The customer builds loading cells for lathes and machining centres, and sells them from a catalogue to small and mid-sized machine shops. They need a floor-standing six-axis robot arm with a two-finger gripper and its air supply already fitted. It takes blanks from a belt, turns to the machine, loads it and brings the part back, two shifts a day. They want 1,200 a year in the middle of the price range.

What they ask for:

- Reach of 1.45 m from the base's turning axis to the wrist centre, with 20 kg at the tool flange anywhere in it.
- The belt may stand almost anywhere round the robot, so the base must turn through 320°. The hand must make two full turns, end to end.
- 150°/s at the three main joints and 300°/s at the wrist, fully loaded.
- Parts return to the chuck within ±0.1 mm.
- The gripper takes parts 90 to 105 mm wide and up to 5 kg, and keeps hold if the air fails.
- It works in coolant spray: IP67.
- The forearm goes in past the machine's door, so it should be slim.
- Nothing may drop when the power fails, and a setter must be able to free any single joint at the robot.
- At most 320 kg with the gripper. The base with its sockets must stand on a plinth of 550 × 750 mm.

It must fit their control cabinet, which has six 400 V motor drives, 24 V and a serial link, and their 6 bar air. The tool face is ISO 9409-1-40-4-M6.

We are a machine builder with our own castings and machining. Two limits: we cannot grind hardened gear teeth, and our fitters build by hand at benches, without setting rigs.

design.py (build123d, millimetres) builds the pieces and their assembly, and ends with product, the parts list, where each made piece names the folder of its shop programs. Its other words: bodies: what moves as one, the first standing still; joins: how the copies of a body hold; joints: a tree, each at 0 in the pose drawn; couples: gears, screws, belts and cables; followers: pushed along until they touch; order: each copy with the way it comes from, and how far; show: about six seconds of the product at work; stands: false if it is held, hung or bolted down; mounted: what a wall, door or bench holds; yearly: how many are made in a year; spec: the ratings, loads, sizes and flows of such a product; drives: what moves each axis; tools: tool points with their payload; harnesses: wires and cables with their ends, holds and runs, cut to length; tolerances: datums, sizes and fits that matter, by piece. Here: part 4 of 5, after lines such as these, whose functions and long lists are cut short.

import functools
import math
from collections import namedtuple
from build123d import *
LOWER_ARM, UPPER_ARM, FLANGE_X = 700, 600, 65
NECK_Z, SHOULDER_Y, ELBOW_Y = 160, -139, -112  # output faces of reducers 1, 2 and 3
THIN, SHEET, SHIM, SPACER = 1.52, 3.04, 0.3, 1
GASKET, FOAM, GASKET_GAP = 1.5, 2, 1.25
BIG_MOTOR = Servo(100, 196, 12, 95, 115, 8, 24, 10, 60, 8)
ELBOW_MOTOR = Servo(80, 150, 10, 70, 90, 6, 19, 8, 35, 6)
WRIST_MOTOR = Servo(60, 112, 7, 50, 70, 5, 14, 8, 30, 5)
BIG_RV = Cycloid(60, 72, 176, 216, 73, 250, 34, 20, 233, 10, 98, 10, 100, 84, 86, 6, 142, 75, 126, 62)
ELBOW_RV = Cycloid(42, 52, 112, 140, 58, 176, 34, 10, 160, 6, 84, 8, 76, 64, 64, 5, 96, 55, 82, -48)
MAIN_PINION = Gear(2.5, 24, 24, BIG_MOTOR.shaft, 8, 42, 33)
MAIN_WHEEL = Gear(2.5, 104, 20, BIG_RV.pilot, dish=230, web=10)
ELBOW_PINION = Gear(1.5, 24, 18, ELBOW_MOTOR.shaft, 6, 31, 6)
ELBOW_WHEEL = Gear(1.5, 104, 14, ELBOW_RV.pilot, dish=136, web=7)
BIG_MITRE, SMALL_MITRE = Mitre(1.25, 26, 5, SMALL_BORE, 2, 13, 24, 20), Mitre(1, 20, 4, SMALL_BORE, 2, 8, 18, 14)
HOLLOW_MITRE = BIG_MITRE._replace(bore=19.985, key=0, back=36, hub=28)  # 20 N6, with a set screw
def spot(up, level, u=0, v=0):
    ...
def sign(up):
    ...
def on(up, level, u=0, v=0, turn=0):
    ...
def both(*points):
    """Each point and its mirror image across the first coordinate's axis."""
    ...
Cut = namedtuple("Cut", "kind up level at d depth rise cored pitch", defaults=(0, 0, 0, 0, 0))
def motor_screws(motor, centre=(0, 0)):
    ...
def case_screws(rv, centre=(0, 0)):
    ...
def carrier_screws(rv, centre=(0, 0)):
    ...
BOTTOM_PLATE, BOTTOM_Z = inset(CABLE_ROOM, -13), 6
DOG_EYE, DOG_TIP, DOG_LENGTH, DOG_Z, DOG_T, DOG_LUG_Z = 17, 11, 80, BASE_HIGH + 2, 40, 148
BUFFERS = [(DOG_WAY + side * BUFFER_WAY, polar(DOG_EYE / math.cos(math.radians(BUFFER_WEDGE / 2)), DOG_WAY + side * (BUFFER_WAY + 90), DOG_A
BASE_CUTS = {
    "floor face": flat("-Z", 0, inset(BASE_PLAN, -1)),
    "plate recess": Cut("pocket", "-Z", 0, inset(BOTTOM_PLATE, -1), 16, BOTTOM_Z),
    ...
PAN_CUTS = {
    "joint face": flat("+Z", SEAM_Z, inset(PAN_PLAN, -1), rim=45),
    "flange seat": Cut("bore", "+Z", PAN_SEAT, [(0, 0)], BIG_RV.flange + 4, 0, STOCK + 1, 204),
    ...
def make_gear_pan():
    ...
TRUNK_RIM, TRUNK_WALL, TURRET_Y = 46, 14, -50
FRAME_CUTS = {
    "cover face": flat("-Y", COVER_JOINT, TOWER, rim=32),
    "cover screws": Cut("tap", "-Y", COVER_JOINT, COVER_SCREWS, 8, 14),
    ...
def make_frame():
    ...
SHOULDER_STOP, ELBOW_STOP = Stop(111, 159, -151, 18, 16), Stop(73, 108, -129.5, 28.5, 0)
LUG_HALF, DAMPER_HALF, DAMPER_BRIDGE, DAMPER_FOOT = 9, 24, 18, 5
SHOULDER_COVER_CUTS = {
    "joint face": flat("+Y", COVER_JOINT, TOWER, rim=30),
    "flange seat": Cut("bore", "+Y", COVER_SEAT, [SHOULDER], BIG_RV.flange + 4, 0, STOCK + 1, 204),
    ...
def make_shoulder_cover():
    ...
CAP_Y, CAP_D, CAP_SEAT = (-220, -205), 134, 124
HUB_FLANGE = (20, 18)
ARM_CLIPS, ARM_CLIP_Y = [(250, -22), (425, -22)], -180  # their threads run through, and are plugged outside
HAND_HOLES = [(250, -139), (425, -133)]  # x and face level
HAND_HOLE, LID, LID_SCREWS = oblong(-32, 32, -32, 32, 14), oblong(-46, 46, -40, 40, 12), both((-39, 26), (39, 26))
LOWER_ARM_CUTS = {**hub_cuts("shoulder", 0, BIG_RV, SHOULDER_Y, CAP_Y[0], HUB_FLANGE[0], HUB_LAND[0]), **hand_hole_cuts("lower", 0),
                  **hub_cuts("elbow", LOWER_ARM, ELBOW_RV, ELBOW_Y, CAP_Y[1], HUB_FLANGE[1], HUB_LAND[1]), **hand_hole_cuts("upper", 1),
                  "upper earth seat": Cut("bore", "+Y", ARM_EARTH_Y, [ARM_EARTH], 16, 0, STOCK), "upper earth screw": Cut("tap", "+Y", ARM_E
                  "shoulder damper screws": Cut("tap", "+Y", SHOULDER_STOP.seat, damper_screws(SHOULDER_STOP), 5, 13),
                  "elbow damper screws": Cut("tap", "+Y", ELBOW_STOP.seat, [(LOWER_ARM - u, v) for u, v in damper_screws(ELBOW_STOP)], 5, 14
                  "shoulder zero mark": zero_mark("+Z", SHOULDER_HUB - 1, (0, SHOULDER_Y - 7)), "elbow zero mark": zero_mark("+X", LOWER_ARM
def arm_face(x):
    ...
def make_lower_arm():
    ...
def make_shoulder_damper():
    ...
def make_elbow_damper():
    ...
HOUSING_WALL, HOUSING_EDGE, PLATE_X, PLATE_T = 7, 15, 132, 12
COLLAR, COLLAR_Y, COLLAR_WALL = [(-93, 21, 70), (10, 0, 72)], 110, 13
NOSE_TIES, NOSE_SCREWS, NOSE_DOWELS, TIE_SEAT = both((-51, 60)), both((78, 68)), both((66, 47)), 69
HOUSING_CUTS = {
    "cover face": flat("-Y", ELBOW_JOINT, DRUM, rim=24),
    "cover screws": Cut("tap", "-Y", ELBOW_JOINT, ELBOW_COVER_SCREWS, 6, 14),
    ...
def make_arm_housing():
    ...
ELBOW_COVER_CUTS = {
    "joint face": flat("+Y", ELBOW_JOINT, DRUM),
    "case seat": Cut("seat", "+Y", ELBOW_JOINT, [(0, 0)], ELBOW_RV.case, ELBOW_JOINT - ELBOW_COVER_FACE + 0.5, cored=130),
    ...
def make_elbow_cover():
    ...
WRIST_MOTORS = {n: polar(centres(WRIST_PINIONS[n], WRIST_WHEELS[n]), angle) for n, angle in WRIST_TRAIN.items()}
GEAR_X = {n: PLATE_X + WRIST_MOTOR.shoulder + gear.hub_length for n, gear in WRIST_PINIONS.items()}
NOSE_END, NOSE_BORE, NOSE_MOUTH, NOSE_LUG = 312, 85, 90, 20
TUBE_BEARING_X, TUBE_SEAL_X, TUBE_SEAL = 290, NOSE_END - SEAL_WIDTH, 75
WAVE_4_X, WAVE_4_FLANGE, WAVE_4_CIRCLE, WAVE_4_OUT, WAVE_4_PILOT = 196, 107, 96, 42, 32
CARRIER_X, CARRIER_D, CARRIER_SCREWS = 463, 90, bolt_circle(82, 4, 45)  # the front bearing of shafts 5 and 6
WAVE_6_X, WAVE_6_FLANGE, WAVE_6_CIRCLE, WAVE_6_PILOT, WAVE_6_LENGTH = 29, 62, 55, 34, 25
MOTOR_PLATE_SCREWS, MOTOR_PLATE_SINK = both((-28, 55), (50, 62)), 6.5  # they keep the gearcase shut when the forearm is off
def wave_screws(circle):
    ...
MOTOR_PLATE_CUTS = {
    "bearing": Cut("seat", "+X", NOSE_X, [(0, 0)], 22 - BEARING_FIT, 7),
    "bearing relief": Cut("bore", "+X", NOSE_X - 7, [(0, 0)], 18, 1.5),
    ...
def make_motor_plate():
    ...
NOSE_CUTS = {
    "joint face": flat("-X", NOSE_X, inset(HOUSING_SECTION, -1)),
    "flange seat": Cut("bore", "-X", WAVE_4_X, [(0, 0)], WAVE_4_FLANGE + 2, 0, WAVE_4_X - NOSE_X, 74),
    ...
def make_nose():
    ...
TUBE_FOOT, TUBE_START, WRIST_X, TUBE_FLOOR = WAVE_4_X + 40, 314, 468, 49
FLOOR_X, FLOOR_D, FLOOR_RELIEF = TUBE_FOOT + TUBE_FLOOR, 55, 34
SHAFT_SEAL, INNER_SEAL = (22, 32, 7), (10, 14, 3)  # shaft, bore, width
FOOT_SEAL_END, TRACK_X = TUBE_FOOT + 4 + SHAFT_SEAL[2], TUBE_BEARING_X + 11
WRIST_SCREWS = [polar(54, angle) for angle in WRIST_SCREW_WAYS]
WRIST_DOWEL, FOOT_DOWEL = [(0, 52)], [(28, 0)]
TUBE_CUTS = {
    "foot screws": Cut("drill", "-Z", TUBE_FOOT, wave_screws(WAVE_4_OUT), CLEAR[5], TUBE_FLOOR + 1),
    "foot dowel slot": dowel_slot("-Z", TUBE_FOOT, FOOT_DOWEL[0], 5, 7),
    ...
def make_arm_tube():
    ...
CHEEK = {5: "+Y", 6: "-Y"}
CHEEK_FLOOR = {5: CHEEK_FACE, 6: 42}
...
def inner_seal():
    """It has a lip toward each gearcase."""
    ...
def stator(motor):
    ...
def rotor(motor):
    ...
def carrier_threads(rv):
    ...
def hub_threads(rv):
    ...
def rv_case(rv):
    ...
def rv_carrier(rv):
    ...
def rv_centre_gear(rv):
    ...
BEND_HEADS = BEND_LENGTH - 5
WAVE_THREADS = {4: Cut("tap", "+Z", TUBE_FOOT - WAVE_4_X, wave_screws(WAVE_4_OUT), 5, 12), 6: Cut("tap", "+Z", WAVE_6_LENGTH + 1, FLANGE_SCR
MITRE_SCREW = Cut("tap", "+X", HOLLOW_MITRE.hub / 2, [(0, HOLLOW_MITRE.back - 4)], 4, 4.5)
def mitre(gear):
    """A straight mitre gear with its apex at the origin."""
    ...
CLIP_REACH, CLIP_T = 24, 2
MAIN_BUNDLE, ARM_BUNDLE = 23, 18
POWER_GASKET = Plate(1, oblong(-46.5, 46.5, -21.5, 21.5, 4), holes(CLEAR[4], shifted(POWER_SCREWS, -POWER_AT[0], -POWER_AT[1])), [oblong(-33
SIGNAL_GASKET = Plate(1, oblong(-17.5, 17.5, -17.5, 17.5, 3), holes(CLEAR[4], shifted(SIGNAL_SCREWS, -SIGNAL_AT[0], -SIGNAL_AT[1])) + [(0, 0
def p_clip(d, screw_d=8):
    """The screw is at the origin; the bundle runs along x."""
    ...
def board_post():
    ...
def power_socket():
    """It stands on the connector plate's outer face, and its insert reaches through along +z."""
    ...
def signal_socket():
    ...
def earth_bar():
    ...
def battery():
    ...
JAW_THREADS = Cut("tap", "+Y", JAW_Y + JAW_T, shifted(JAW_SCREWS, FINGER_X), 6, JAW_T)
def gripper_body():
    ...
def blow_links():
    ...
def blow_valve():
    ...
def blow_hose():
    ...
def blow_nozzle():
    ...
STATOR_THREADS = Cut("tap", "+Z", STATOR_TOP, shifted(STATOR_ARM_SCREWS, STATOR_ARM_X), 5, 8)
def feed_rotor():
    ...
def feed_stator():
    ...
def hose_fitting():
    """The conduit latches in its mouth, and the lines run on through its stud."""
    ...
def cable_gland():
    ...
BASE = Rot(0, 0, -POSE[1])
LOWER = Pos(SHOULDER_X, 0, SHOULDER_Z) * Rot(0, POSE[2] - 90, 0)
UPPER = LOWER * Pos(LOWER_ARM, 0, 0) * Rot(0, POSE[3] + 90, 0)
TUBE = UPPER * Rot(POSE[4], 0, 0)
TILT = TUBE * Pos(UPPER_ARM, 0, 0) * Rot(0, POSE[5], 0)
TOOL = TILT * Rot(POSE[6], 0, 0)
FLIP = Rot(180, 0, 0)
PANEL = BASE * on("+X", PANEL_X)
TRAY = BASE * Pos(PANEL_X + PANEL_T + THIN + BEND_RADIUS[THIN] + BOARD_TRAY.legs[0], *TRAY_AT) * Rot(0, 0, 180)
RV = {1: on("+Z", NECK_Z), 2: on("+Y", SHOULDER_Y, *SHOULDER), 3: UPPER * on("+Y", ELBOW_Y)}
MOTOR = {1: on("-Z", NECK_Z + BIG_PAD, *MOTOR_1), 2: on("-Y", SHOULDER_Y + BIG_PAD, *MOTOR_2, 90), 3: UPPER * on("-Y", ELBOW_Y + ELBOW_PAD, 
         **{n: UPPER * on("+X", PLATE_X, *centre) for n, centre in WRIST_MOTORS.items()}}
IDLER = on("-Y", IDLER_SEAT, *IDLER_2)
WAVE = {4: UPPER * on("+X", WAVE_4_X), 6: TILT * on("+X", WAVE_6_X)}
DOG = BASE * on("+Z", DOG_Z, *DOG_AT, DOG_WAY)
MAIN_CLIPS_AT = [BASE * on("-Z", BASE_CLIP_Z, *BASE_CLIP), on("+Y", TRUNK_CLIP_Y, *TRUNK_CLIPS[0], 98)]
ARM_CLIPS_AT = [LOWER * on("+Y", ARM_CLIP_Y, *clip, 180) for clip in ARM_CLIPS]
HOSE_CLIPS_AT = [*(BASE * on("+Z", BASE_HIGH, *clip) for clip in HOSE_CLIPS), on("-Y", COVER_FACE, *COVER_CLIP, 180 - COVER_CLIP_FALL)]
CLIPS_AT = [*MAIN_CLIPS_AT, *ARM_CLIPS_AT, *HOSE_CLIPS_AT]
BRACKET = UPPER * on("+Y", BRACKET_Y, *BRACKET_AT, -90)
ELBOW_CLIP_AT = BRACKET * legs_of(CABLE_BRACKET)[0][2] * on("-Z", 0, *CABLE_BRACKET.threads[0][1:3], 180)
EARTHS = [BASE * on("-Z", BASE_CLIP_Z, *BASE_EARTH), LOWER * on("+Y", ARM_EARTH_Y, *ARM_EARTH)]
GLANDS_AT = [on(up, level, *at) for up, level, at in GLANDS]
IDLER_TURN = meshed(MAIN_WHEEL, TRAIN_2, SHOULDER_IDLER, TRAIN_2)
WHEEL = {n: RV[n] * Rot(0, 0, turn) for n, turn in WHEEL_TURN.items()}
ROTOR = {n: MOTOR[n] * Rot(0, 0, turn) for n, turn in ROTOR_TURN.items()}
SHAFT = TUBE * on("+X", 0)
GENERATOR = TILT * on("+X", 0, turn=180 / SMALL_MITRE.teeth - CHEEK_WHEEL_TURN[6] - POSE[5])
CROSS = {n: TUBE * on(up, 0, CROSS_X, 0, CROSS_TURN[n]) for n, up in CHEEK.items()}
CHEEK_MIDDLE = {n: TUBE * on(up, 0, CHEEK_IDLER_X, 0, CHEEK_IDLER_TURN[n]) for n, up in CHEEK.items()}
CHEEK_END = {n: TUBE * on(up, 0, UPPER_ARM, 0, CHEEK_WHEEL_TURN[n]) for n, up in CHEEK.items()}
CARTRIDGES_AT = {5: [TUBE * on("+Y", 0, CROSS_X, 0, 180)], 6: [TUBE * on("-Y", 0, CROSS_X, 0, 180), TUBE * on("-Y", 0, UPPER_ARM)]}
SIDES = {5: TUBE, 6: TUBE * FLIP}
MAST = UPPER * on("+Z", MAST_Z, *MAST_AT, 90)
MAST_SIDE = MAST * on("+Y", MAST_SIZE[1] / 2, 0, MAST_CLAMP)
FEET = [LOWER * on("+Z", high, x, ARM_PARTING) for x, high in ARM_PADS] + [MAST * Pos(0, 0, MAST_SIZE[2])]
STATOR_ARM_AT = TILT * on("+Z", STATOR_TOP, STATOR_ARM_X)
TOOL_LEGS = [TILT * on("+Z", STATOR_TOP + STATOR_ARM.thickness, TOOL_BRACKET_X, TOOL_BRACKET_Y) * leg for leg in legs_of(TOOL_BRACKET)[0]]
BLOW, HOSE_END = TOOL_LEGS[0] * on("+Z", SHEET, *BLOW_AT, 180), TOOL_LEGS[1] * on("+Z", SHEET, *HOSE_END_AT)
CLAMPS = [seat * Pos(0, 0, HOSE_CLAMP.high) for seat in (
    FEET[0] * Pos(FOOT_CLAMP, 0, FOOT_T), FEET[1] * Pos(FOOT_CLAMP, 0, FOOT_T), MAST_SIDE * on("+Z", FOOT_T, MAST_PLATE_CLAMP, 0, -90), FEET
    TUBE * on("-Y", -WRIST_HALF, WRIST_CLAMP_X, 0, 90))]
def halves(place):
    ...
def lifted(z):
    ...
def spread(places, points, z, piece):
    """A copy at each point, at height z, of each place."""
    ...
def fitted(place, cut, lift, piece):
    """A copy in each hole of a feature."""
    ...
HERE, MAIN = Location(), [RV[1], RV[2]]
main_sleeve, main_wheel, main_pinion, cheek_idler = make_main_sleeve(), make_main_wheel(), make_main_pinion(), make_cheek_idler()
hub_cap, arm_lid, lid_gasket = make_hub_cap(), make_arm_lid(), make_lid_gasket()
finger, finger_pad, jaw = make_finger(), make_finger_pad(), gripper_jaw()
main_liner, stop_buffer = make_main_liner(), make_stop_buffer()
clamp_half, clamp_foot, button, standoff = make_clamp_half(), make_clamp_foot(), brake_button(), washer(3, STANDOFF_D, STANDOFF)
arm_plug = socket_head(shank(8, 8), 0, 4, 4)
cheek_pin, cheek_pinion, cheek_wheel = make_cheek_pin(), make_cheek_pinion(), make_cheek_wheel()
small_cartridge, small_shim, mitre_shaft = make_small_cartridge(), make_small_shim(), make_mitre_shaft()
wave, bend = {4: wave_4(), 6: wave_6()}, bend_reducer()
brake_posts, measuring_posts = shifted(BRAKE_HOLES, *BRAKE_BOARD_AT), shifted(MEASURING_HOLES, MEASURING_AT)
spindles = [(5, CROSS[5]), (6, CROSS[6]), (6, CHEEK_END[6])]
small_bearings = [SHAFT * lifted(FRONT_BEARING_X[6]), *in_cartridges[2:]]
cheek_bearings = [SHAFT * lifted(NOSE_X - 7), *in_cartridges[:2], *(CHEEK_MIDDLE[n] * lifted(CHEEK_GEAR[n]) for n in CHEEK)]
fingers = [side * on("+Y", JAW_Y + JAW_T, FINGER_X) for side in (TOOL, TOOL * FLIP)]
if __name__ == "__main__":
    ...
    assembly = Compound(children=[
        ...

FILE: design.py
        DOG * make_stop_dog(),  # Stop dog-1
        *[BASE * on("+Z", DOG_Z, *apex, turn) * stop_buffer for turn, apex in BUFFERS],  # Stop buffer
        *fitted(BASE, BASE_CUTS["buffer screws"], DAMPER_FOOT, button_screw(5, 12)),  # Buffer screw
        BASE * lifted(BOTTOM_Z - (GASKET_GAP + FOAM) / 2) * make_bottom_gasket(),  # Bottom gasket-1
        BASE * lifted(BOTTOM_Z - GASKET_GAP - THIN) * make_bottom_plate(),  # Bottom plate-1
        *fitted(BASE, BASE_CUTS["plate screws"], GASKET_GAP + THIN, button_screw(5, 10)),  # Bottom screw
        PANEL * lifted(PANEL_T + (GASKET_GAP - FOAM) / 2) * make_panel_gasket(),  # Panel gasket-1
        PANEL * make_connector_plate(),  # Connector plate-1
        *fitted(BASE, BASE_CUTS["panel screws"], GASKET_GAP + PANEL_T, button_screw(5, 16)),  # Panel screw
        PANEL * Pos(*POWER_AT) * power_socket(),  # Power socket-1
        PANEL * Pos(*SIGNAL_AT) * signal_socket(),  # Signal socket-1
        PANEL * Pos(*POWER_AT, -SOCKET_GASKET - 0.1) * plate(POWER_GASKET),  # Power socket gasket-1
        PANEL * Pos(*SIGNAL_AT, -SOCKET_GASKET - 0.1) * plate(SIGNAL_GASKET),  # Signal socket gasket-1
        PANEL * lifted(-(GASKET_GAP + GASKET) / 2) * make_button_seal(),  # Button seal-1
        PANEL * lifted(-GASKET_GAP - BUTTON_GUARD.thickness) * make_button_guard(),  # Button guard-1
        *spread([PANEL], POWER_SCREWS + SIGNAL_SCREWS, -4, FLIP * button_screw(4, 8)),  # Socket screw
        *spread([PANEL], GUARD_SCREWS, -GASKET_GAP - BUTTON_GUARD.thickness, FLIP * button_screw(4, 10)),  # Guard screw
        TRAY * make_board_tray(),  # Board tray-1
        *spread([PANEL], TRAY_SCREWS, PANEL_T + THIN, button_screw(4, 6)),  # Tray screw
        PANEL * Pos(*EARTH_AT, PANEL_T) * earth_bar(),  # Earth bar-1
        *spread([PANEL], EARTH_SCREWS, PANEL_T + EARTH_BAR[2], washer(4.3, 8, TOOTHED_T)),  # Earth washer
        *spread([PANEL], EARTH_SCREWS, PANEL_T + EARTH_BAR[2] + TOOTHED_T, button_screw(4, 12)),  # Earth screw
        *spread([PANEL], brake_posts, PANEL_T, board_post()),  # Board post
        *spread([TRAY], measuring_posts, 0, standoff),  # Standoff
        PANEL * Pos(*BRAKE_BOARD_AT, BRAKE_BOARD_Z) * make_brake_board(),  # Brake board-1
        *spread([PANEL], BUTTONS, BRAKE_BOARD_Z, FLIP * button),  # Brake button
        TRAY * Pos(MEASURING_AT, 0, STANDOFF) * make_measuring_board(),  # Measuring board-1
        *spread([PANEL], brake_posts, BRAKE_BOARD_Z + BOARD_T, button_screw(3, 6)) + spread([TRAY], measuring_posts, STANDOFF + BOARD_T, button_screw(3, 6)),  # Board screw
        TRAY * Pos(*BATTERY_AT, THIN) * battery(),  # Battery-1
        *spread([TRAY * Pos(*BATTERY_AT)], both((0, BATTERY_SPAN / 2)), THIN + 2, button_screw(3, 6)),  # Battery screw
        *spread([TRAY * Pos(*BATTERY_AT)], both((0, BATTERY_SPAN / 2)), 0, FLIP * nut(3, 5.5, 2.4)),  # Battery nut
        *[place * p_clip(MAIN_BUNDLE) for place in MAIN_CLIPS_AT],  # Main clip
        *[place * p_clip(ARM_BUNDLE) for place in ARM_CLIPS_AT],  # Arm clip
        *[place * p_clip(HOSE_D) for place in HOSE_CLIPS_AT],  # Hose clip
        *[place * lifted(CLIP_T) * screw(8, 12) for place in CLIPS_AT],  # Clip screw
        *[place * lifted(LUG_T) * washer(5.3, 10, TOOTHED_T) for place in EARTHS],  # Bonding washer
        *[place * lifted(LUG_T + TOOTHED_T) * button_screw(5, 10) for place in EARTHS],  # Bonding screw

        *[place * rv_case(BIG_RV) for place in MAIN],  # Main reducer case
        *[place * rv_carrier(BIG_RV) for place in (BASE * RV[1], LOWER * on("+Y", SHOULDER_Y))],  # Main reducer carrier
        *[WHEEL[n] * rv_centre_gear(BIG_RV) for n in (1, 2)],  # Main reducer input
        *[place * lifted(24) * o_ring(BIG_RV.case - 5, 3) for place in MAIN],  # Main reducer O-ring
        *spread(MAIN, case_screws(BIG_RV), BIG_RV.seat + BIG_RV.flange_t, screw(10, 35)),  # Main case screw
        *fitted(BASE, BASE_CUTS["carrier screw seats"], 0, screw(10, 40)),  # Neck screw
        *spread([LOWER * on("-Y", SHOULDER_Y)], carrier_screws(BIG_RV), HUB_FLANGE[0], screw(10, 35)),  # Shoulder screw
        *[place * Pos(rv.dowel, 0, -9) * dowel(8, 20)
          for place, rv in ((BASE * RV[1], BIG_RV), (LOWER * on("+Y", SHOULDER_Y), BIG_RV), (LOWER * on("+Y", ELBOW_Y, LOWER_ARM), ELBOW_RV))],  # Carrier dowel
        *[place * main_sleeve for place in MAIN],  # Main sleeve
        *[place * lifted(BIG_RV.seal_at) * lip_seal(BIG_RV.bore, BIG_RV.seal) for place in MAIN],  # Main sleeve seal
        *[place * main_liner for place in MAIN],  # Main liner
        *[WHEEL[n] * lifted(BIG_RV.hub_top) * main_wheel for n in (1, 2)],  # Main wheel
        *spread([WHEEL[1], WHEEL[2]], hub_threads(BIG_RV).at, BIG_RV.hub_top + MAIN_WHEEL.web, screw(6, 20)),  # Main wheel screw
        *[MOTOR[n] * stator(BIG_MOTOR) for n in (1, 2)],  # Main motor
        *[ROTOR[n] * rotor(BIG_MOTOR) for n in (1, 2)],  # Main rotor
        *[ROTOR[n] * lifted(BIG_MOTOR.shoulder + MAIN_PINION.hub_length) * main_pinion for n in (1, 2)],  # Main pinion
        *[MOTOR[n] * lifted(3) * o_ring(BIG_MOTOR.pilot - 2.5, 1.5) for n in (1, 2)],  # Main motor O-ring
        *spread([MOTOR[1], MOTOR[2]], motor_screws(BIG_MOTOR), -BIG_MOTOR.flange, FLIP * screw(8, 20)),  # Main motor screw
        HERE * make_gear_pan(),  # Gear pan-1

        *fitted(HERE, PAN_CUTS["screw seats"], 0, screw(8, 80)),  # Pan screw
        HERE * make_frame(),  # Frame-1
        HERE * make_shoulder_cover(),  # Shoulder cover-1
        *fitted(HERE, SHOULDER_COVER_CUTS["screw seats"], 0, screw(8, 50)),  # Shoulder cover screw
        *fitted(HERE, PAN_CUTS["dowels"], -10, dowel(8, 20)) + fitted(HERE, FRAME_CUTS["cover dowels"], -10, dowel(8, 20)) + fitted(UPPER, HOUSING_CUTS["cover dowels"], -10, dowel(8, 20)),  # Cover dowel
        IDLER * make_idler_pin(),  # Idler pin-1
        *[IDLER * lifted(z) * inner_ring("6004") for z in (6, 18)],  # Idler bearing inner
        *[IDLER * lifted(z) * outer_ring("6004") for z in (6, 18)],  # Idler bearing outer
        IDLER * lifted(6) * Rot(0, 0, IDLER_TURN) * make_shoulder_idler(),  # Shoulder idler-1
        IDLER * lifted(30) * washer(8.4, 24, 2),  # Idler washer-1
        IDLER * lifted(32) * screw(8, 16),  # Idler screw-1
        on("+Y", TRUNK_RIM + (GASKET_GAP - FOAM) / 2) * make_frame_gasket(),  # Frame gasket-1
        on("+Y", TRUNK_RIM + GASKET_GAP) * make_frame_cover(),  # Frame cover-1
        *fitted(HERE, FRAME_CUTS["trunk screws"], BUSH_LENGTH, button_screw(5, 12)),  # Frame cover screw
        *[plug for place, cuts in ((HERE, PAN_CUTS), (HERE, FRAME_CUTS), (HERE, SHOULDER_COVER_CUTS), (UPPER, ELBOW_COVER_CUTS), (UPPER, NOSE_CUTS), (TUBE, WRIST_CUTS), (TILT, TILT_CUTS))
          for title, cut in cuts.items() if title.endswith("plug seats") for plug in fitted(place, cut, 0, oil_plug())],  # Oil plug

        LOWER * make_lower_arm(),  # Lower arm-1
        *[LOWER * on("-Y", y, x) * hub_cap for x, y in zip((0, LOWER_ARM), CAP_Y)],  # Hub cap
        *[LOWER * on("-Y", y, x) * lifted(sum(CAP_GROOVE[1:]) / 2) * o_ring(*CAP_RING) for x, y in zip((0, LOWER_ARM), CAP_Y)],  # Cap O-ring
        LOWER * on("+Y", SHOULDER_STOP.seat) * make_shoulder_damper(),  # Shoulder damper-1
        LOWER * on("+Y", ELBOW_STOP.seat, LOWER_ARM, 0, 180) * make_elbow_damper(),  # Elbow damper-1
        *[copy for hub in ("shoulder", "elbow") for copy in fitted(LOWER, LOWER_ARM_CUTS[f"{hub} damper screws"], DAMPER_FOOT, button_screw(5, 12))],  # Damper screw
        *[LOWER * on("-Y", arm_face(x) + 0.1, x, z) * arm_plug for x, z in ARM_CLIPS],  # Arm plug
        *[LOWER * on("+Y", y + (GASKET_GAP - FOAM) / 2, x) * lid_gasket for x, y in HAND_HOLES],  # Lid gasket
        *[LOWER * on("+Y", y + GASKET_GAP, x) * arm_lid for x, y in HAND_HOLES],  # Arm lid
        *spread([LOWER * on("+Y", y, x) for x, y in HAND_HOLES], LID_SCREWS, GASKET_GAP + THIN, button_screw(4, 8)),  # Lid screw
        *spread([LOWER * on("-Y", ELBOW_Y, LOWER_ARM)], carrier_screws(ELBOW_RV), HUB_FLANGE[1], screw(8, 30)),  # Elbow screw

        RV[3] * rv_case(ELBOW_RV),  # Elbow reducer case-1
        LOWER * on("+Y", ELBOW_Y, LOWER_ARM) * rv_carrier(ELBOW_RV),  # Elbow reducer carrier-1
        WHEEL[3] * rv_centre_gear(ELBOW_RV),  # Elbow reducer input-1
        RV[3] * lifted(24) * o_ring(ELBOW_RV.case - 5, 3),  # Elbow reducer O-ring-1
        *spread([RV[3]], case_screws(ELBOW_RV), ELBOW_RV.seat + ELBOW_RV.flange_t, screw(6, 20)),  # Elbow case screw
        RV[3] * make_elbow_sleeve(),  # Elbow sleeve-1
        RV[3] * make_elbow_liner(),  # Elbow liner-1
        RV[3] * lifted(ELBOW_RV.seal_at) * lip_seal(ELBOW_RV.bore, ELBOW_RV.seal),  # Elbow sleeve seal-1
        WHEEL[3] * lifted(ELBOW_RV.hub_top) * make_elbow_wheel(),  # Elbow wheel-1
        *spread([WHEEL[3]], hub_threads(ELBOW_RV).at, ELBOW_RV.hub_top + ELBOW_WHEEL.web, screw(5, 16)),  # Elbow wheel screw
        MOTOR[3] * stator(ELBOW_MOTOR),  # Elbow motor-1
        ROTOR[3] * rotor(ELBOW_MOTOR),  # Elbow rotor-1
        ROTOR[3] * lifted(ELBOW_MOTOR.shoulder + ELBOW_PINION.hub_length) * make_elbow_pinion(),  # Elbow pinion-1
        MOTOR[3] * lifted(3) * o_ring(ELBOW_MOTOR.pilot - 2.5, 1.5),  # Elbow motor O-ring-1
        *spread([MOTOR[3]], motor_screws(ELBOW_MOTOR), -ELBOW_MOTOR.flange, FLIP * screw(6, 20)),  # Elbow motor screw
        UPPER * make_elbow_cover(),  # Elbow cover-1
        *fitted(UPPER, ELBOW_COVER_CUTS["screw seats"], 0, screw(6, 25)),  # Elbow cover screw
        UPPER * make_arm_housing(),  # Arm housing-1
        BRACKET * make_cable_bracket(),  # Cable bracket-1
        *fitted(UPPER, HOUSING_CUTS["bracket seats"], SHEET, screw(6, 16)),  # Cable bracket screw
        ELBOW_CLIP_AT * p_clip(ARM_BUNDLE, 6),  # Elbow clip-1
        ELBOW_CLIP_AT * lifted(CLIP_T) * button_screw(6, 8),  # Elbow clip screw-1
        UPPER * on("+Y", COLLAR_Y + (GASKET_GAP - FOAM) / 2) * make_arm_gasket(),  # Arm gasket-1
        UPPER * on("+Y", COLLAR_Y + GASKET_GAP) * make_arm_cover(),  # Arm cover-1
        *fitted(UPPER, HOUSING_CUTS["cover rim screws"], BUSH_LENGTH, button_screw(5, 12)),  # Arm cover screw
        *[bush for place, cut in ((HERE, FRAME_CUTS["trunk screws"]), (UPPER, HOUSING_CUTS["cover rim screws"])) for bush in fitted(place, cut, 0, washer(5.3, BUSH_D, BUSH_LENGTH))],  # Cover bush

        UPPER * make_motor_plate(),  # Motor plate-1
        *fitted(UPPER, MOTOR_PLATE_CUTS["plate screw seats"], -MOTOR_PLATE_SINK, screw(6, 16)),  # Motor plate screw
        *[MOTOR[n] * stator(WRIST_MOTOR) for n in WRIST_MOTORS],  # Wrist motor
        *[ROTOR[n] * rotor(WRIST_MOTOR) for n in WRIST_MOTORS],  # Wrist rotor
        *[MOTOR[n] * lifted(3) * o_ring(WRIST_MOTOR.pilot - 2.5, 1.5) for n in WRIST_MOTORS],  # Wrist motor O-ring
        *spread([MOTOR[n] for n in WRIST_MOTORS], motor_screws(WRIST_MOTOR), -WRIST_MOTOR.flange, FLIP * screw(5, 14)),  # Wrist motor screw
        ROTOR[4] * lifted(GEAR_X[4] - PLATE_X) * make_pinion_4(),  # Pinion 4-1
        ROTOR[5] * lifted(GEAR_X[5] - PLATE_X) * make_pinion_5(),  # Pinion 5-1
        ROTOR[6] * lifted(GEAR_X[6] - PLATE_X) * make_pinion_6(),  # Pinion 6-1
        SHAFT * lifted(GEAR_X[4]) * make_wheel_4(),  # Wheel 4-1
        SHAFT * lifted(GEAR_X[5]) * make_wheel_5(),  # Wheel 5-1
        SHAFT * lifted(GEAR_X[6]) * make_wheel_6(),  # Wheel 6-1
        UPPER * make_nose(),  # Nose-1
        *fitted(UPPER, NOSE_CUTS["dowels"], -10, dowel(8, 32)),  # Nose dowel
        *fitted(UPPER, NOSE_CUTS["screw seats"], 0, screw(8, 35)),  # Nose screw
        *[UPPER * on("-X", TIE_SEAT, *at) * screw(8, 90) for at in NOSE_TIES],  # Nose tie screw
        WAVE[4] * wave[4][0],  # Roll reducer case-1
        WAVE[4] * wave[4][1],  # Roll reducer output-1
        WAVE[4] * wave[4][2],  # Roll wave generator-1
        *fitted(UPPER, NOSE_CUTS["case screws"], 8, screw(5, 16)),  # Roll case screw
        SHAFT * make_arm_tube(),  # Arm tube-1
        SHAFT * lifted(TUBE_BEARING_X) * inner_ring("6814"),  # Tube bearing inner-1
        SHAFT * lifted(TUBE_BEARING_X) * outer_ring("6814"),  # Tube bearing outer-1
        SHAFT * lifted(TUBE_SEAL_X) * lip_seal(TUBE_SEAL, NOSE_MOUTH),  # Tube seal-1
        SHAFT * make_seal_track(),  # Seal track-1
        *[SHAFT * place * lip_seal(*SHAFT_SEAL) for place in (lifted(FOOT_SEAL_END - SHAFT_SEAL[2]), lifted(CARRIER_SEAL_END) * FLIP)],  # Shaft seal
        *spread([SHAFT], wave_screws(WAVE_4_OUT), FLOOR_X, washer(5.3, 10, SPACER)),  # Tube washer
        *spread([SHAFT], wave_screws(WAVE_4_OUT), FLOOR_X + SPACER, screw(5, 60)),  # Tube screw
        *fitted(SHAFT, TUBE_CUTS["dowel"], -TUBE_CUTS["dowel"].depth, dowel(5, 12)) + spread([SHAFT], FOOT_DOWEL, TUBE_FOOT - 6, dowel(5, 12)),  # Wrist dowel
        SHAFT * make_shaft_5(),  # Shaft 5-1
        SHAFT * lifted(GEAR_X[4]) * inner_ring("6803"),  # Shaft bearing inner-1
        SHAFT * lifted(GEAR_X[4]) * outer_ring("6803"),  # Shaft bearing outer-1
        SHAFT * make_shaft_6(),  # Shaft 6-1
        SHAFT * lifted(GEAR_X[5]) * circlip(16),  # Circlip 16-1
        SHAFT * lifted(GEAR_X[6]) * circlip(8),  # Circlip 8-1
        SHAFT * lifted(CARRIER_X) * make_carrier_shim(),  # Carrier shim-1
        SHAFT * make_shaft_carrier(),  # Shaft carrier-1
        *spread([SHAFT], CARRIER_SCREWS, CARRIER_TOP, screw(4, 16)),  # Shaft carrier screw
        SHAFT * lifted(FRONT_BEARING_X[5]) * inner_ring("6804"),  # Front bearing inner-1
        SHAFT * lifted(FRONT_BEARING_X[5]) * outer_ring("6804"),  # Front bearing outer-1
        SHAFT * lifted(BEARING_END[5]) * make_bearing_retainer(),  # Bearing retainer-1
        *spread([SHAFT], RETAINER_SCREWS, BEARING_END[5] + THIN, screw(3, 8)),  # Retainer screw
        SHAFT * lifted(BEARING_END[5]) * washer(20.1, 23, SPACER),  # Spacer 20-1
        SHAFT * lifted(INNER_SEAL_X) * inner_seal(),  # Inner seal-1
        SHAFT * lifted(BEARING_END[6]) * bore_circlip(),  # Bore circlip-1
        SHAFT * lifted(BEARING_END[6]) * washer(8.1, 10, LONG_SPACER),  # Long spacer-1
        SHAFT * lifted(CROSS_X) * FLIP * mitre(HOLLOW_MITRE),  # Hollow mitre gear-1
        *fitted(SHAFT * lifted(CROSS_X) * FLIP, MITRE_SCREW, 0, socket_head(shank(4, 4), 0, 2, 2)),  # Mitre set screw

        TUBE * make_wrist_housing(),  # Wrist housing-1
        *spread([SHAFT], WRIST_SCREWS, WRIST_CUTS["screw seats"].level, screw(6, 20)),  # Wrist screw
        CROSS[5] * mitre(BIG_MITRE),  # Large mitre gear-1
        *[place * mitre(SMALL_MITRE) for place in (SHAFT * lifted(CROSS_X) * FLIP, CROSS[6], CHEEK_END[6], GENERATOR)],  # Small mitre gear
        CARTRIDGES_AT[5][0] * lifted(CHEEK_FLOOR[5]) * make_large_shim(),  # Large shim-1
        CARTRIDGES_AT[5][0] * make_large_cartridge(),  # Large cartridge-1
        *[place * lifted(CHEEK_FLOOR[6]) * small_shim for place in CARTRIDGES_AT[6]],  # Small shim
        *[place * small_cartridge for place in CARTRIDGES_AT[6]],  # Small cartridge
        *[copy for n in CHEEK for copy in spread(CARTRIDGES_AT[n], CARTRIDGE_SCREWS, CHEEK_GEAR[n] - SPACER, screw(3, 10))],  # Cartridge screw
        CROSS[5] * make_cross_shaft_5(),  # Cross shaft 5-1
        *[place * mitre_shaft for _, place in spindles[1:]],  # Mitre shaft
        *[place * inner_ring("608") for place in cheek_bearings],  # Bearing 608 inner
        *[place * outer_ring("608") for place in cheek_bearings],  # Bearing 608 outer
        *[place * inner_ring("688") for place in small_bearings],  # Bearing 688 inner
        *[place * outer_ring("688") for place in small_bearings],  # Bearing 688 outer
        *[place * lifted(z) * washer(8.1, 10, SPACER) for n, place in spindles for z in (CARTRIDGES[n].mitre.back, CHEEK_GEAR[n] - SPACER)],  # Spacer 8
        *[place * key_in(shaft, k) for place, shaft in [(SHAFT, SHAFT_6)] + [(place, cross_shaft(n)) for n, place in spindles] + [(SHAFT, SHAFT_5)] for k in range(len(shaft.keys))],  # Key 2
        *[CROSS[n] * lifted(CHEEK_GEAR[n]) * cheek_pinion for n in CHEEK],  # Cheek pinion
        *[CHEEK_MIDDLE[n] * lifted(CHEEK_GEAR[n]) * cheek_idler for n in CHEEK],  # Cheek idler
        *[CHEEK_MIDDLE[n] * lifted(CHEEK_FLOOR[n]) * cheek_pin for n in CHEEK],  # Cheek pin
        *[CHEEK_END[n] * lifted(CHEEK_GEAR[n]) * cheek_wheel for n in CHEEK],  # Cheek wheel
        TUBE * on("+Y", BEND_FACE, UPPER_ARM) * bend[0],  # Bend reducer case-1
        TILT * on("+Y", BEND_FACE) * bend[1],  # Bend reducer output-1
        CHEEK_END[5] * lifted(BEND_FACE) * bend[2],  # Bend reducer input-1
        *fitted(TUBE, WRIST_CUTS["reducer screws"], BEND_FLANGE, screw(3, 16)),  # Bend case screw
        *fitted(TILT, TILT_CUTS["reducer screws"], BEND_HEADS, screw(5, 35)),  # Bend output screw
        SIDES[5] * make_left_cover(),  # Left cover-1
        SIDES[6] * make_right_cover(),  # Right cover-1
        *[copy for n, side in SIDES.items() for copy in fitted(side, side_cover_cuts(n)["screw seats"], 0, screw(3, 10))],  # Side cover screw
        TILT * make_tilt_housing(),  # Tilt housing-1
        TILT * on("-Y", -TILT_BEARING_Y) * inner_ring("6805"),  # Tilt bearing inner-1
        TILT * on("-Y", -TILT_BEARING_Y) * outer_ring("6805"),  # Tilt bearing outer-1
        TILT * on("-Y", TILT_SEAL - TILT_HALF) * lip_seal(25, 37, TILT_SEAL),  # Tilt seal-1
        *[pin for place, cut in ((TILT, TILT_CUTS["reducer dowel"]), (TOOL * on("+X", 0), TOOL_FLANGE.cuts["reducer dowel"]), (TOOL * on("+X", 0), TOOL_ADAPTER.cuts["neck dowel"]),
                                 (TOOL * on("-X", GRIPPER_X), GRIPPER_PLATE.cuts["neck dowel"])) for pin in fitted(place, cut, -cut.depth, dowel(4, 8))],  # Small dowel
        WAVE[6] * wave[6][0],  # Turn reducer case-1
        TOOL * on("+X", WAVE_6_X) * wave[6][1],  # Turn reducer output-1
        GENERATOR * lifted(WAVE_6_X) * wave[6][2],  # Turn wave generator-1
        *spread([WAVE[6]], TURN_SCREWS, TURN_HEADS, screw(3, 25)),  # Turn case screw
        TOOL * on("+X", 0) * make_tool_flange(),  # Tool flange-1
        *fitted(TOOL * on("+X", 0), TOOL_FLANGE.cuts["screws"], -5.5, screw(5, 14)),  # Flange screw

        TOOL * on("+X", 0) * make_tool_adapter(),  # Tool adapter-1
        TOOL * on("+X", FLANGE_X - 7, *TOOL_DOWEL[0]) * dowel(6, 14),  # Tool dowel-1
        *spread([TOOL * on("+X", 0)], TOOL_SCREWS, ADAPTER_END - ADAPTER_SINK, screw(6, 12)),  # Tool screw
        TOOL * feed_rotor(),  # Feed-through rotor-1
        TILT * feed_stator(),  # Feed-through stator-1
        TILT * on("+X", WAVE_6_X, *TORQUE_ROD) * washer(5.3, 8, STATOR_LUG[0] - WAVE_6_X),  # Torque sleeve-1
        TILT * on("+X", STATOR_LUG[1], *TORQUE_ROD) * screw(5, 60),  # Torque screw-1
        TOOL * on("-X", GRIPPER_X) * make_gripper_plate(),  # Gripper plate-1
        *spread([TOOL * on("+X", 0)], NECK_SCREWS, GRIPPER_X - 6.2, screw(6, 50)),  # Gripper plate screw
        TOOL * gripper_body(),  # Gripper body-1
        *spread([TOOL * on("+X", 0)], GRIPPER_SCREWS, GRIPPER_X + GRIPPER_SIZE[0] - 12, screw(5, 60)),  # Gripper screw
        *[side * jaw for side in (TOOL, TOOL * FLIP)],  # Gripper jaw
        *[place * finger for place in fingers],  # Finger
        *spread(fingers, JAW_SCREWS, FINGER_T, screw(6, 16)),  # Finger screw
        *[place * lifted(-PAD_T) * finger_pad for place in fingers],  # Finger pad
        *spread(fingers, PAD_HOLES, PAD_SEAT - PAD_T, FLIP * button_screw(4, 10)),  # Pad screw
        STATOR_ARM_AT * make_stator_arm(),  # Stator arm-1
        *fitted(STATOR_ARM_AT, STATOR_ARM.cuts["screw seats"], -5, screw(5, 12)),  # Stator arm screw
        TOOL_LEGS[0] * make_tool_bracket(),  # Tool bracket-1
        *fitted(STATOR_ARM_AT, STATOR_ARM.cuts["bracket screws"], SHEET, button_screw(6, 12)),  # Tool bracket screw
        BLOW * blow_valve(),  # Blow valve-1
        BLOW * blow_hose(),  # Blow hose-1
        BLOW * blow_links()[-1] * blow_nozzle(),  # Blow nozzle-1
        MAST * make_mast(),  # Mast-1
        MAST_SIDE * make_mast_plate(),  # Mast plate-1
        *[place * clamp_foot for place in FEET[:2]],  # Clamp foot
        FEET[2] * make_mast_head(),  # Mast head-1
        *spread(FEET[:2], MAST_BORES, FOOT_T, screw(6, 16)) + fitted(MAST, MAST_CUTS["plate screws"], FOOT_T, screw(6, 16)),  # Foot screw
        *spread(FEET[2:], MAST_BORES, FOOT_T, screw(6, 150)),  # Mast screw
        *[half * clamp_half for place in CLAMPS for half in halves(place)],  # Clamp half
        *spread(CLAMPS[:-1], both((0, CLAMP_SPAN / 2)), HOSE_CLAMP.high, screw(6, 55)),  # Clamp screw
        *spread(CLAMPS[-1:], both((0, CLAMP_SPAN / 2)), HOSE_CLAMP.high, screw(6, 60)),  # Wrist clamp screw
        HOSE_END * hose_fitting(),  # Hose fitting-1
        HOSE_END * lifted(-SHEET) * FLIP * nut(20, 24, 4),  # Fitting nut-1
        BLOW * lifted(-SHEET) * FLIP * nut(6, 10, 3),  # Bracket nut-1
        *fitted(UPPER, HOUSING_CUTS["top screw"], 0, screw(10, 16)),  # Top screw
        *[place * cable_gland() for place in GLANDS_AT],  # Cable gland
    ])


# ================================================================ product
WHITE, STEEL, BLACK_STEEL, ALUMINIUM = "#dfe3e1 paint", "steel", "blackened steel", "aluminium"
IRON, CAST_ALLOY, TEMPERED_STEEL, PLATE_ALLOY = "ductile iron", "aluminium A356", "alloy steel 42CrMo4", "aluminium 6061-T6"


def made(material, finish, *names):
    return {name: {"folder": name.lower().replace(" ", "_"), "material": material, "finish": finish} for name in names}


def bought(what, *names, **more):
    return {name: {"bought": what, **more} for name in names}


def unit_parts(what, finish, parts):
    """The parts of one bought unit: name, grams, and tapped holes."""
    return {name: {"bought": what, "material": "steel", "finish": finish if k == 0 else BLACK_STEEL, "grams": grams, "threads": threads(*cuts)} for k, (name, grams, *cuts) in enumerate(parts)}


GRIPPER = "parallel gripper actuator: pneumatic cylinder with rack and pinion, bore 25, stroke 40, 6 bar, with 100 N closing spring, check valves and two jaw sensors"
FEED_THROUGH = "rotary feed-through for robot tools, on two ball bearings: 2 air passages of 10 bar, and a slip ring of 4 ways, 60 V 1 A"
PIECES = {
    **made(IRON, WHITE, "Base", "Frame", "Lower arm", "Tilt housing"),
    **made(CAST_ALLOY, WHITE, "Gear pan", "Shoulder cover", "Arm housing", "Elbow cover", "Nose", "Arm tube", "Wrist housing", "Left cover", "Right cover"),
    **made(PLATE_ALLOY, WHITE, "Hub cap"),
    **made(PLATE_ALLOY, ALUMINIUM, "Motor plate", "Shaft carrier", "Tool adapter", "Stator arm", "Gripper plate", "Finger"),
    **made("ABS V0", "#dfe3e1 plastic", "Frame cover", "Arm cover"),
    **made("steel DC01", WHITE, "Bottom plate", "Arm lid"), **made("mild steel S235", WHITE, "Connector plate"), **made("mild steel S235", "zinc steel", "Cable bracket"),
    **made("steel DC01", "zinc steel", "Board tray", "Bearing retainer"),
    **made("acetal (POM)", "black plastic", "Button guard", "Main liner", "Elbow liner"),
    **made("rubber NBR", "black rubber", "Button seal", "Finger pad"),
    **made("rubber", "black rubber", "Stop buffer", "Shoulder damper", "Elbow damper"),  # polyurethane rubber (AU) of 95 Shore A; each is renewed after a crash
    **made("foam", "black rubber", "Bottom gasket", "Lid gasket", "Panel gasket", "Frame gasket", "Arm gasket"),  # closed-cell NBR
    **made("stainless steel 304", "stainless steel", "Large shim", "Small shim", "Carrier shim"),
    **made("FR4", "green plastic", "Brake board", "Measuring board"),
    **made("steel C45", "zinc steel", "Stop dog"),
    **made("steel C45", STEEL, "Main sleeve", "Elbow sleeve"),
    **made("stainless steel 420", "stainless steel", "Seal track"),
    **made(TEMPERED_STEEL, STEEL, "Idler pin", "Shaft 5", "Shaft 6", "Cheek pin", "Cross shaft 5", "Mitre shaft", "Large cartridge", "Small cartridge", "Tool flange"),
    **made(TEMPERED_STEEL, STEEL, "Main pinion", "Main wheel", "Shoulder idler", "Elbow pinion", "Elbow wheel", "Pinion 4", "Pinion 5", "Pinion 6", "Wheel 4", "Wheel 5", "Wheel 6",
           "Cheek pinion", "Cheek idler", "Cheek wheel"),
    **unit_parts("AC servo motor 400 V 2 kW, 6.4 N m, 5000 rpm, 100 mm flange, with resolver, 24 V brake of 8 N m and shaft seal", WHITE, [("Main motor", 5300), ("Main rotor", 1700)]),

    **unit_parts("AC servo motor 400 V 1 kW, 3.2 N m, 5000 rpm, 80 mm flange, with resolver, 24 V brake of 3.2 N m and shaft seal", "black paint", [("Elbow motor", 2700), ("Elbow rotor", 900)]),
    **unit_parts("AC servo motor 400 V 400 W, 1.27 N m, 6000 rpm, 60 mm flange, with resolver, 24 V brake of 1.3 N m and shaft seal", "black paint", [("Wrist motor", 1200), ("Wrist rotor", 400)]),
    **unit_parts("hollow cycloidal reducer size 100C, 36.75:1, 980 N m, with main bearings, output seal and centre gear", WHITE,
                 [("Main reducer case", 8000), ("Main reducer carrier", 10000, carrier_threads(BIG_RV)), ("Main reducer input", 1500, hub_threads(BIG_RV))]),
    **unit_parts("hollow cycloidal reducer size 27C, 36.57:1, 265 N m, with main bearings, output seal and centre gear", BLACK_STEEL,
                 [("Elbow reducer case", 3400), ("Elbow reducer carrier", 3200, carrier_threads(ELBOW_RV)), ("Elbow reducer input", 600, hub_threads(ELBOW_RV))]),
    **unit_parts("hollow strain wave reducer unit size 25, 50:1, 51 N m, with crossed roller bearing", STEEL, [("Roll reducer case", 1000), ("Roll reducer output", 650, WAVE_THREADS[4]), ("Roll wave generator", 450)]),
    **unit_parts("cycloidal reducer unit size 70, 57:1, 50 N m, 100 N m peak, lost motion 1.5 arcmin, with crossed roller bearing of 140 N m, output seal and input shaft", STEEL,
                 [("Bend reducer case", 220), ("Bend reducer output", 430), ("Bend reducer input", 45)]),
    **unit_parts("strain wave reducer unit size 17, 50:1, 21 N m, with crossed roller bearing, output seal and input shaft", WHITE,
                 [("Turn reducer case", 360), ("Turn reducer output", 190, WAVE_THREADS[6]), ("Turn wave generator", 90)]),
    **bought("hardened and lapped mitre gear, module 1.25, 26 teeth, bore 8 P7 with keyway", "Large mitre gear", material="steel", finish=STEEL, grams=34),
    **bought("hardened and lapped mitre gear, module 1.25, 26 teeth, bore 20 N6, tapped for a set screw", "Hollow mitre gear", material="steel", finish=STEEL, grams=55, threads=threads(MITRE_SCREW)),
    **bought("hardened and lapped mitre gear, module 1, 20 teeth, bore 8 P7 with keyway", "Small mitre gear", material="steel", finish=STEEL, grams=11),
    **bought("BEARING 6004", "Idler bearing inner", "Idler bearing outer"), **bought("BEARING 6805", "Tilt bearing inner", "Tilt bearing outer"),
    **bought("BEARING 608", "Bearing 608 inner", "Bearing 608 outer"), **bought("BEARING 6804", "Front bearing inner", "Front bearing outer"),
    **bought("BEARING 688", "Bearing 688 inner", "Bearing 688 outer"), **bought("BEARING 6803", "Shaft bearing inner", "Shaft bearing outer"),
    **unit_parts("deep groove ball bearing 6814, 70 x 90 x 10", STEEL, [("Tube bearing inner", 55), ("Tube bearing outer", 85)]),
    **bought("shaft seal DIN 3760 60 x 75 x 8 FKM", "Main sleeve seal", material="rubber FKM", finish="brown rubber", grams=20),
    **bought("shaft seal DIN 3760 42 x 55 x 8 FKM", "Elbow sleeve seal", material="rubber FKM", finish="brown rubber", grams=13),
    **bought("shaft seal DIN 3760 AS 75 x 90 x 8 FKM, with dust lip", "Tube seal", material="rubber FKM", finish="brown rubber", grams=25),
    **bought("shaft seal DIN 3760 25 x 37 x 5 FKM", "Tilt seal", material="rubber FKM", finish="brown rubber", grams=5),
    **bought("shaft seal DIN 3760 22 x 32 x 7 FKM", "Shaft seal", material="rubber FKM", finish="brown rubber", grams=6),
    **bought("double-lip shaft seal SD 10 x 14 x 3", "Inner seal", material="rubber NBR", finish="black rubber", grams=1),
    **bought("ORING 211x3", "Main reducer O-ring"), **bought("ORING 135x3", "Elbow reducer O-ring"), **bought("ORING 121x2", "Cap O-ring"),
    **bought("ORING 92.5x1.5", "Main motor O-ring"), **bought("ORING 67.5x1.5", "Elbow motor O-ring"), **bought("ORING 47.5x1.5", "Wrist motor O-ring"),
    **bought("hexagon socket screw plug DIN 908 M10 x 1 with bonded seal", "Oil plug", material="steel", finish="zinc steel", grams=8, threads=stud(10, 8, 1)),
    **bought("hardened dowel pin DIN 6325, 25 m6 x 70", "Stop pin", material="steel", finish=STEEL),
    **bought("ISO2338 4x8", "Small dowel"), **bought("ISO4026 M4x4", "Mitre set screw"), **bought("ISO4026 M8x8", "Arm plug", finish=WHITE),
    **bought("parallel key DIN 6885 A 2 x 2 x 6", "Key 2", material="steel", finish=STEEL), **bought("spacer sleeve 8 x 10 x 4", "Long spacer", material="steel", finish=STEEL),
    **bought("circlip DIN 471 8 x 0.8", "Circlip 8", material="spring steel", finish=BLACK_STEEL, flexible=True),
    **bought("circlip DIN 471 16 x 1", "Circlip 16", material="spring steel", finish=BLACK_STEEL, flexible=True),
    **bought("inverted circlip for bores JV 16 x 1, for a DIN 472 groove", "Bore circlip", material="spring steel", finish=BLACK_STEEL, flexible=True),
    **bought("spacer washer 8 x 10 x 1", "Spacer 8", material="steel", finish=STEEL), **bought("spacer washer 20 x 23 x 1", "Spacer 20", material="steel", finish=STEEL),
    **bought("compression limiter bush for M5, 7 x 5", "Cover bush", material="steel", finish="zinc steel"),
    **bought("toothed washer DIN 6798 for M4", "Earth washer", material="steel", finish="zinc steel"), **bought("toothed washer DIN 6798 for M5", "Bonding washer", material="steel", finish="zinc steel"),
    **bought("earth terminal bar, 9 ways for 0.5 to 6 mm2", "Earth bar", material="brass", finish="brass", grams=35),
    **bought("ISO2338 8x20", "Cover dowel", "Carrier dowel"), **bought("ISO2338 8x32", "Nose dowel"), **bought("ISO2338 5x12", "Wrist dowel"), **bought("ISO2338 6x14", "Tool dowel"),
    **bought("large washer ISO 7093 for M8", "Idler washer", material="steel", finish="zinc steel"),
    **bought("ISO4762 M10x35", "Main case screw", "Shoulder screw"), **bought("ISO4762 M10x40", "Neck screw"),
    **bought("ISO4762 M8x12", "Clip screw"), **bought("ISO4762 M8x16", "Idler screw"), **bought("ISO4762 M8x20", "Main motor screw"), **bought("ISO4762 M8x30", "Elbow screw"),
    **bought("ISO4762 M8x50", "Shoulder cover screw"), **bought("ISO4762 M8x80", "Pan screw"), **bought("ISO4762 M8x35", "Nose screw", finish=WHITE), **bought("ISO4762 M8x90", "Nose tie screw"),
    **bought("ISO4762 M6x12", "Tool screw"), **bought("ISO4762 M6x50", "Gripper plate screw"), **bought("ISO4762 M6x16", "Finger screw", "Motor plate screw"), **bought("ISO4762 M6x25", "Elbow cover screw"),
    **bought("ISO4762 M6x20", "Main wheel screw", "Elbow case screw", "Elbow motor screw"), **bought("ISO4762 M6x20", "Wrist screw", finish=WHITE),
    **bought("ISO4762 M5x16", "Elbow wheel screw", "Roll case screw"), **bought("ISO4762 M5x14", "Wrist motor screw", "Flange screw"), **bought("ISO4762 M5x12", "Stator arm screw"),
    **bought("ISO7089 M5", "Tube washer"),  # 300 HV
    **bought("ISO4762 M5x60", "Gripper screw", "Tube screw", "Torque screw"), **bought("ISO4762 M5x35", "Bend output screw"), **bought("ISO4762 M4x16", "Shaft carrier screw"),
    **bought("ISO4762 M3x8", "Retainer screw"), **bought("ISO4762 M3x10", "Cartridge screw"), **bought("ISO4762 M3x16", "Bend case screw"), **bought("ISO4762 M3x25", "Turn case screw"),
    **bought("ISO4762 M3x10", "Side cover screw", finish=WHITE),
    **bought("ISO7380 M5x10", "Bottom screw", "Bonding screw"), **bought("ISO7380 M5x16", "Panel screw"), **bought("ISO7380 M5x12", "Frame cover screw", "Arm cover screw", "Damper screw", "Buffer screw"),
    **bought("ISO7380 M4x8", "Socket screw", "Lid screw"), **bought("ISO7380 M4x6", "Tray screw"), **bought("ISO7380 M4x12", "Earth screw"), **bought("ISO7380 M4x10", "Pad screw", "Guard screw"),
    **bought("ISO7380 M3x6", "Board screw", "Battery screw"), **bought("ISO4032 M3", "Battery nut"), **bought("STANDOFF M3x10", "Standoff"),
    **bought("heavy-duty modular bulkhead connector size 10B: 20 crimp contacts of 500 V 16 A, 12 of 250 V 10 A, and earth", "Power socket", material="aluminium", finish="grey paint", grams=190),
    **bought("M23 flange receptacle, 6 contacts", "Signal socket", material="brass", finish="nickel", grams=60),
    **bought("flange gasket for a size 10B bulkhead housing", "Power socket gasket", material="rubber NBR", finish="black rubber"),
    **bought("flange gasket for an M23 receptacle", "Signal socket gasket", material="rubber NBR", finish="black rubber"),
    **bought("push button for board mounting, normally open, 60 V 2 A", "Brake button", material="PA6", finish="black plastic", grams=1),
    **bought("lithium battery pack 3.6 V 2.4 Ah, not rechargeable, with fuse, lead and lugs", "Battery", material="ABS", finish="blue plastic", grams=25),
    **bought("rubber-lined cable clip DIN 3016, 23 mm", "Main clip", material="steel", finish="zinc steel", grams=16),
    **bought("rubber-lined cable clip DIN 3016, 18 mm", "Arm clip", material="steel", finish="zinc steel", grams=13),
    **bought("rubber-lined cable clip DIN 3016, 22 mm", "Hose clip", material="steel", finish=BLACK_STEEL, grams=16),
    **bought("rubber-lined cable clip DIN 3016, 18 mm, for M6", "Elbow clip", material="steel", finish="zinc steel", grams=13),
    **bought("hexagon spacer M3 x 8, male and female, 5.5 across flats, with a stud 3 long", "Board post", material="steel", finish="zinc steel", threads=stud(3, POST_STUD) + threads(POST_THREAD)),
    **bought(GRIPPER, "Gripper body", material="aluminium", finish=ALUMINIUM, grams=420),
    **bought(GRIPPER, "Gripper jaw", material="aluminium", finish=ALUMINIUM, grams=140, threads=threads(JAW_THREADS)),
    **made(PLATE_ALLOY, ALUMINIUM, "Clamp half"), **made("aluminium 6063-T6", ALUMINIUM, "Mast"),
    **made("stainless steel 304", "stainless steel", "Clamp foot", "Mast head", "Mast plate", "Tool bracket"),
    **bought("ISO4762 M6x16", "Foot screw", "Cable bracket screw"), **bought("ISO4762 M6x55", "Clamp screw"), **bought("ISO4762 M6x60", "Wrist clamp screw"), **bought("ISO4762 M6x150", "Mast screw"),
    **bought("ISO7380 M6x12", "Tool bracket screw"), **bought("ISO7380 M6x8", "Elbow clip screw"), **bought("ISO4035 M6", "Bracket nut"),
    **bought("ISO4762 M10x16", "Top screw", finish=BLACK_STEEL),
    **bought(FEED_THROUGH, "Feed-through rotor", material="steel", finish=STEEL, grams=150),
    **bought(FEED_THROUGH, "Feed-through stator", material="steel", finish=STEEL, grams=130, threads=threads(STATOR_THREADS)),
    **bought("spacer sleeve 5.3 x 8 x 45", "Torque sleeve", material="steel", finish="zinc steel"),
    **bought("straight fitting M20 x 1.5 for corrugated conduit NW 17", "Hose fitting", material="PA6", finish="black plastic", grams=10, threads=stud(20, 10, 1.5)),
    **bought("gland lock nut M20 x 1.5", "Fitting nut", material="brass", finish="nickel", threads=threads(Cut("tap", "+Z", 4, [(0, 0)], 20, 4, pitch=1.5))),
    **bought("cable gland M20 x 1.5, IP68, with a multi-hole insert", "Cable gland", material="brass", finish="nickel", grams=35, threads=stud(20, 9, 1.5)),
    **bought("ball-jointed air hose kit with valve and nozzle", "Blow valve", material="acetal (POM)", finish="orange plastic", grams=14, threads=stud(6, 7)),
    **bought("ball-jointed air hose kit with valve and nozzle", "Blow hose", material="acetal (POM)", finish="#1c4a80 plastic", grams=10),
    **bought("ball-jointed air hose kit with valve and nozzle", "Blow nozzle", material="acetal (POM)", finish="orange plastic", grams=2),
}


def c(name, first=1, last=0):
    """The names of a piece's copies from first to last."""
    return [f"{name}-{k}" for k in range(first, max(first, last) + 1)]


def one(*names):
    return [f"{name}-1" for name in names]


def nth(name, count, k):
    """The k-th set of count copies."""
    return c(name, count * (k - 1) + 1, count * k)


def rings(name, k=1):
    return [f"{name} inner-{k}", f"{name} outer-{k}"]


def point(place, *at):
    return [round(v, 3) for v in (place * Pos(*at)).position]


def way(place, up):
    return [round(v, 6) for v in (place * Pos(spot(up, sign(up)))).position - place.position]


MOTOR_PARTS = {1: ["Main motor-1", "Main rotor-1"], 2: ["Main motor-2", "Main rotor-2"], 3: one("Elbow motor", "Elbow rotor"),
               **{n: [f"Wrist motor-{n - 3}", f"Wrist rotor-{n - 3}"] for n in WRIST_MOTORS}}
PINIONS = {1: "Main pinion-1", 2: "Main pinion-2", 3: "Elbow pinion-1", **{n: f"Pinion {n}-1" for n in WRIST_MOTORS}}
Spindle = namedtuple("Spindle", "place cartridge shim shaft mitre gear bearings keys spacers screws")
SPINDLES = {name: Spindle(place, f"{size} cartridge-{k}", f"{size} shim-{k}", f"{shaft}-{k}", mitre_gear, gear, [rings(bearing, first), rings(bearing, first + 1)],
                          nth("Key 2", 2, count + 1), nth("Spacer 8", 2, count), nth("Cartridge screw", 3, count))
            for count, (name, place, size, shaft, k, mitre_gear, gear, bearing, first) in enumerate((
                ("cross shaft 5", CROSS[5], "Large", "Cross shaft 5", 1, "Large mitre gear-1", "Cheek pinion-1", "Bearing 608", 2),
                ("cross shaft 6", CROSS[6], "Small", "Mitre shaft", 1, "Small mitre gear-2", "Cheek pinion-2", "Bearing 688", 2),
                ("mitre shaft", CHEEK_END[6], "Small", "Mitre shaft", 2, "Small mitre gear-3", "Cheek wheel-2", "Bearing 688", 4)), 1)}
BODIES = {
    "base": one("Base"),
    "stop dog": one("Stop dog"),
    "frame": [*one("Frame", "Gear pan", "Shoulder cover", "Frame cover", "Frame gasket", "Idler pin", "Idler washer", "Idler screw"), "Main clip-2", "Clip screw-2", "Hose clip-4", "Clip screw-8",
              *(copy for name in ("Main reducer case", "Main reducer O-ring", "Main sleeve seal", "Main motor", "Main motor O-ring", "Idler bearing inner", "Cable gland") for copy in c(name, 1, 2)),
              *c("Main case screw", 1, 24), *c("Main motor screw", 1, 8), *c("Pan screw", 1, 12), *c("Shoulder cover screw", 1, 12), *c("Cover dowel", 1, 4),
              *c("Frame cover screw", 1, 12), *c("Cover bush", 1, 12), *c("Oil plug", 1, 5)],
    "lower arm": [*one("Lower arm", "Elbow reducer carrier", "Elbow sleeve", "Shoulder damper", "Elbow damper"), "Main reducer carrier-2", "Main sleeve-2", *c("Shoulder screw", 1, 12), *c("Elbow screw", 1, 12),
                  *c("Hub cap", 1, 2), *c("Arm lid", 1, 2), *c("Lid gasket", 1, 2), *c("Lid screw", 1, 8), *c("Arm clip", 1, 2), *c("Clip screw", 3, 4), "Bonding screw-2", *c("Arm plug", 1, 2),
                  "Bonding washer-2", *c("Cap O-ring", 1, 2), *c("Damper screw", 1, 4), *c("Carrier dowel", 2, 3), "Main liner-2", "Elbow liner-1",
                  *c("Clamp foot", 1, 2), *c("Foot screw", 1, 4), *c("Clamp half", 1, 4), *c("Clamp screw", 1, 4)],
    "arm housing": [*one("Arm housing", "Elbow cover", "Elbow reducer case", "Elbow reducer O-ring", "Elbow sleeve seal", "Elbow motor", "Elbow motor O-ring", "Arm gasket", "Arm cover",
                         "Cable bracket", "Elbow clip", "Elbow clip screw", "Motor plate", "Nose", "Roll reducer case", "Tube bearing outer", "Tube seal", "Bearing 608 outer", "Mast", "Mast plate", "Top screw"),
                    *c("Elbow case screw", 1, 12), *c("Elbow motor screw", 1, 4), *c("Elbow cover screw", 1, 10), *c("Arm cover screw", 1, 8), *c("Cover dowel", 5, 6), *c("Oil plug", 6, 8), *c("Cover bush", 13, 20),
                    *c("Wrist motor", 1, 3), *c("Wrist motor O-ring", 1, 3), *c("Wrist motor screw", 1, 12), *c("Nose dowel", 1, 2), *c("Nose screw", 1, 2), *c("Nose tie screw", 1, 2), *c("Roll case screw", 1, 8),
                    *c("Motor plate screw", 1, 4), *c("Cable bracket screw", 1, 2), "Mast head-1", *c("Foot screw", 5, 6), *c("Mast screw", 1, 2), *c("Clamp half", 5, 8), *c("Clamp screw", 5, 8)],
    "tube": [*one("Arm tube", "Roll reducer output", "Tube bearing inner", "Shaft carrier", "Carrier shim", "Front bearing outer", "Wrist housing", "Bend reducer case", "Tilt bearing inner"),
             *one("Seal track", "Bearing retainer"), *c("Shaft seal", 1, 2), *c("Retainer screw", 1, 4), *c("Tube washer", 1, 8),
             *c("Tube screw", 1, 8), *c("Wrist dowel", 1, 2), *c("Shaft carrier screw", 1, 4), *c("Bend case screw", 1, 12), *c("Wrist screw", 1, 4), *c("Bearing 608 inner", 4, 5), "Oil plug-9",
             *(copy for s in SPINDLES.values() for copy in (s.cartridge, s.shim, *s.screws, *(outer for _, outer in s.bearings))),
             *c("Cheek pin", 1, 2), *one("Left cover", "Right cover"), *c("Side cover screw", 1, 10), *c("Clamp half", 9, 10), *c("Wrist clamp screw", 1, 2)],
    "tilt housing": [*one("Tilt housing", "Bend reducer output", "Small dowel", "Tilt bearing outer", "Tilt seal", "Turn reducer case"), "Oil plug-10",
                     *c("Bend output screw", 1, 7), *c("Turn case screw", 1, 7), *c("Stator arm screw", 1, 2), *c("Tool bracket screw", 1, 2),
                     *one("Feed-through stator", "Torque sleeve", "Torque screw", "Stator arm", "Tool bracket", "Hose fitting", "Fitting nut", "Blow valve", "Blow hose", "Blow nozzle", "Bracket nut")],
    "flange": [*one("Tool flange", "Turn reducer output", "Tool adapter", "Tool dowel", "Feed-through rotor", "Gripper plate", "Gripper body"),
               *c("Flange screw", 1, 3), *c("Tool screw", 1, 4), *c("Gripper plate screw", 1, 2), *c("Gripper screw", 1, 4), *c("Small dowel", 2, 4)],
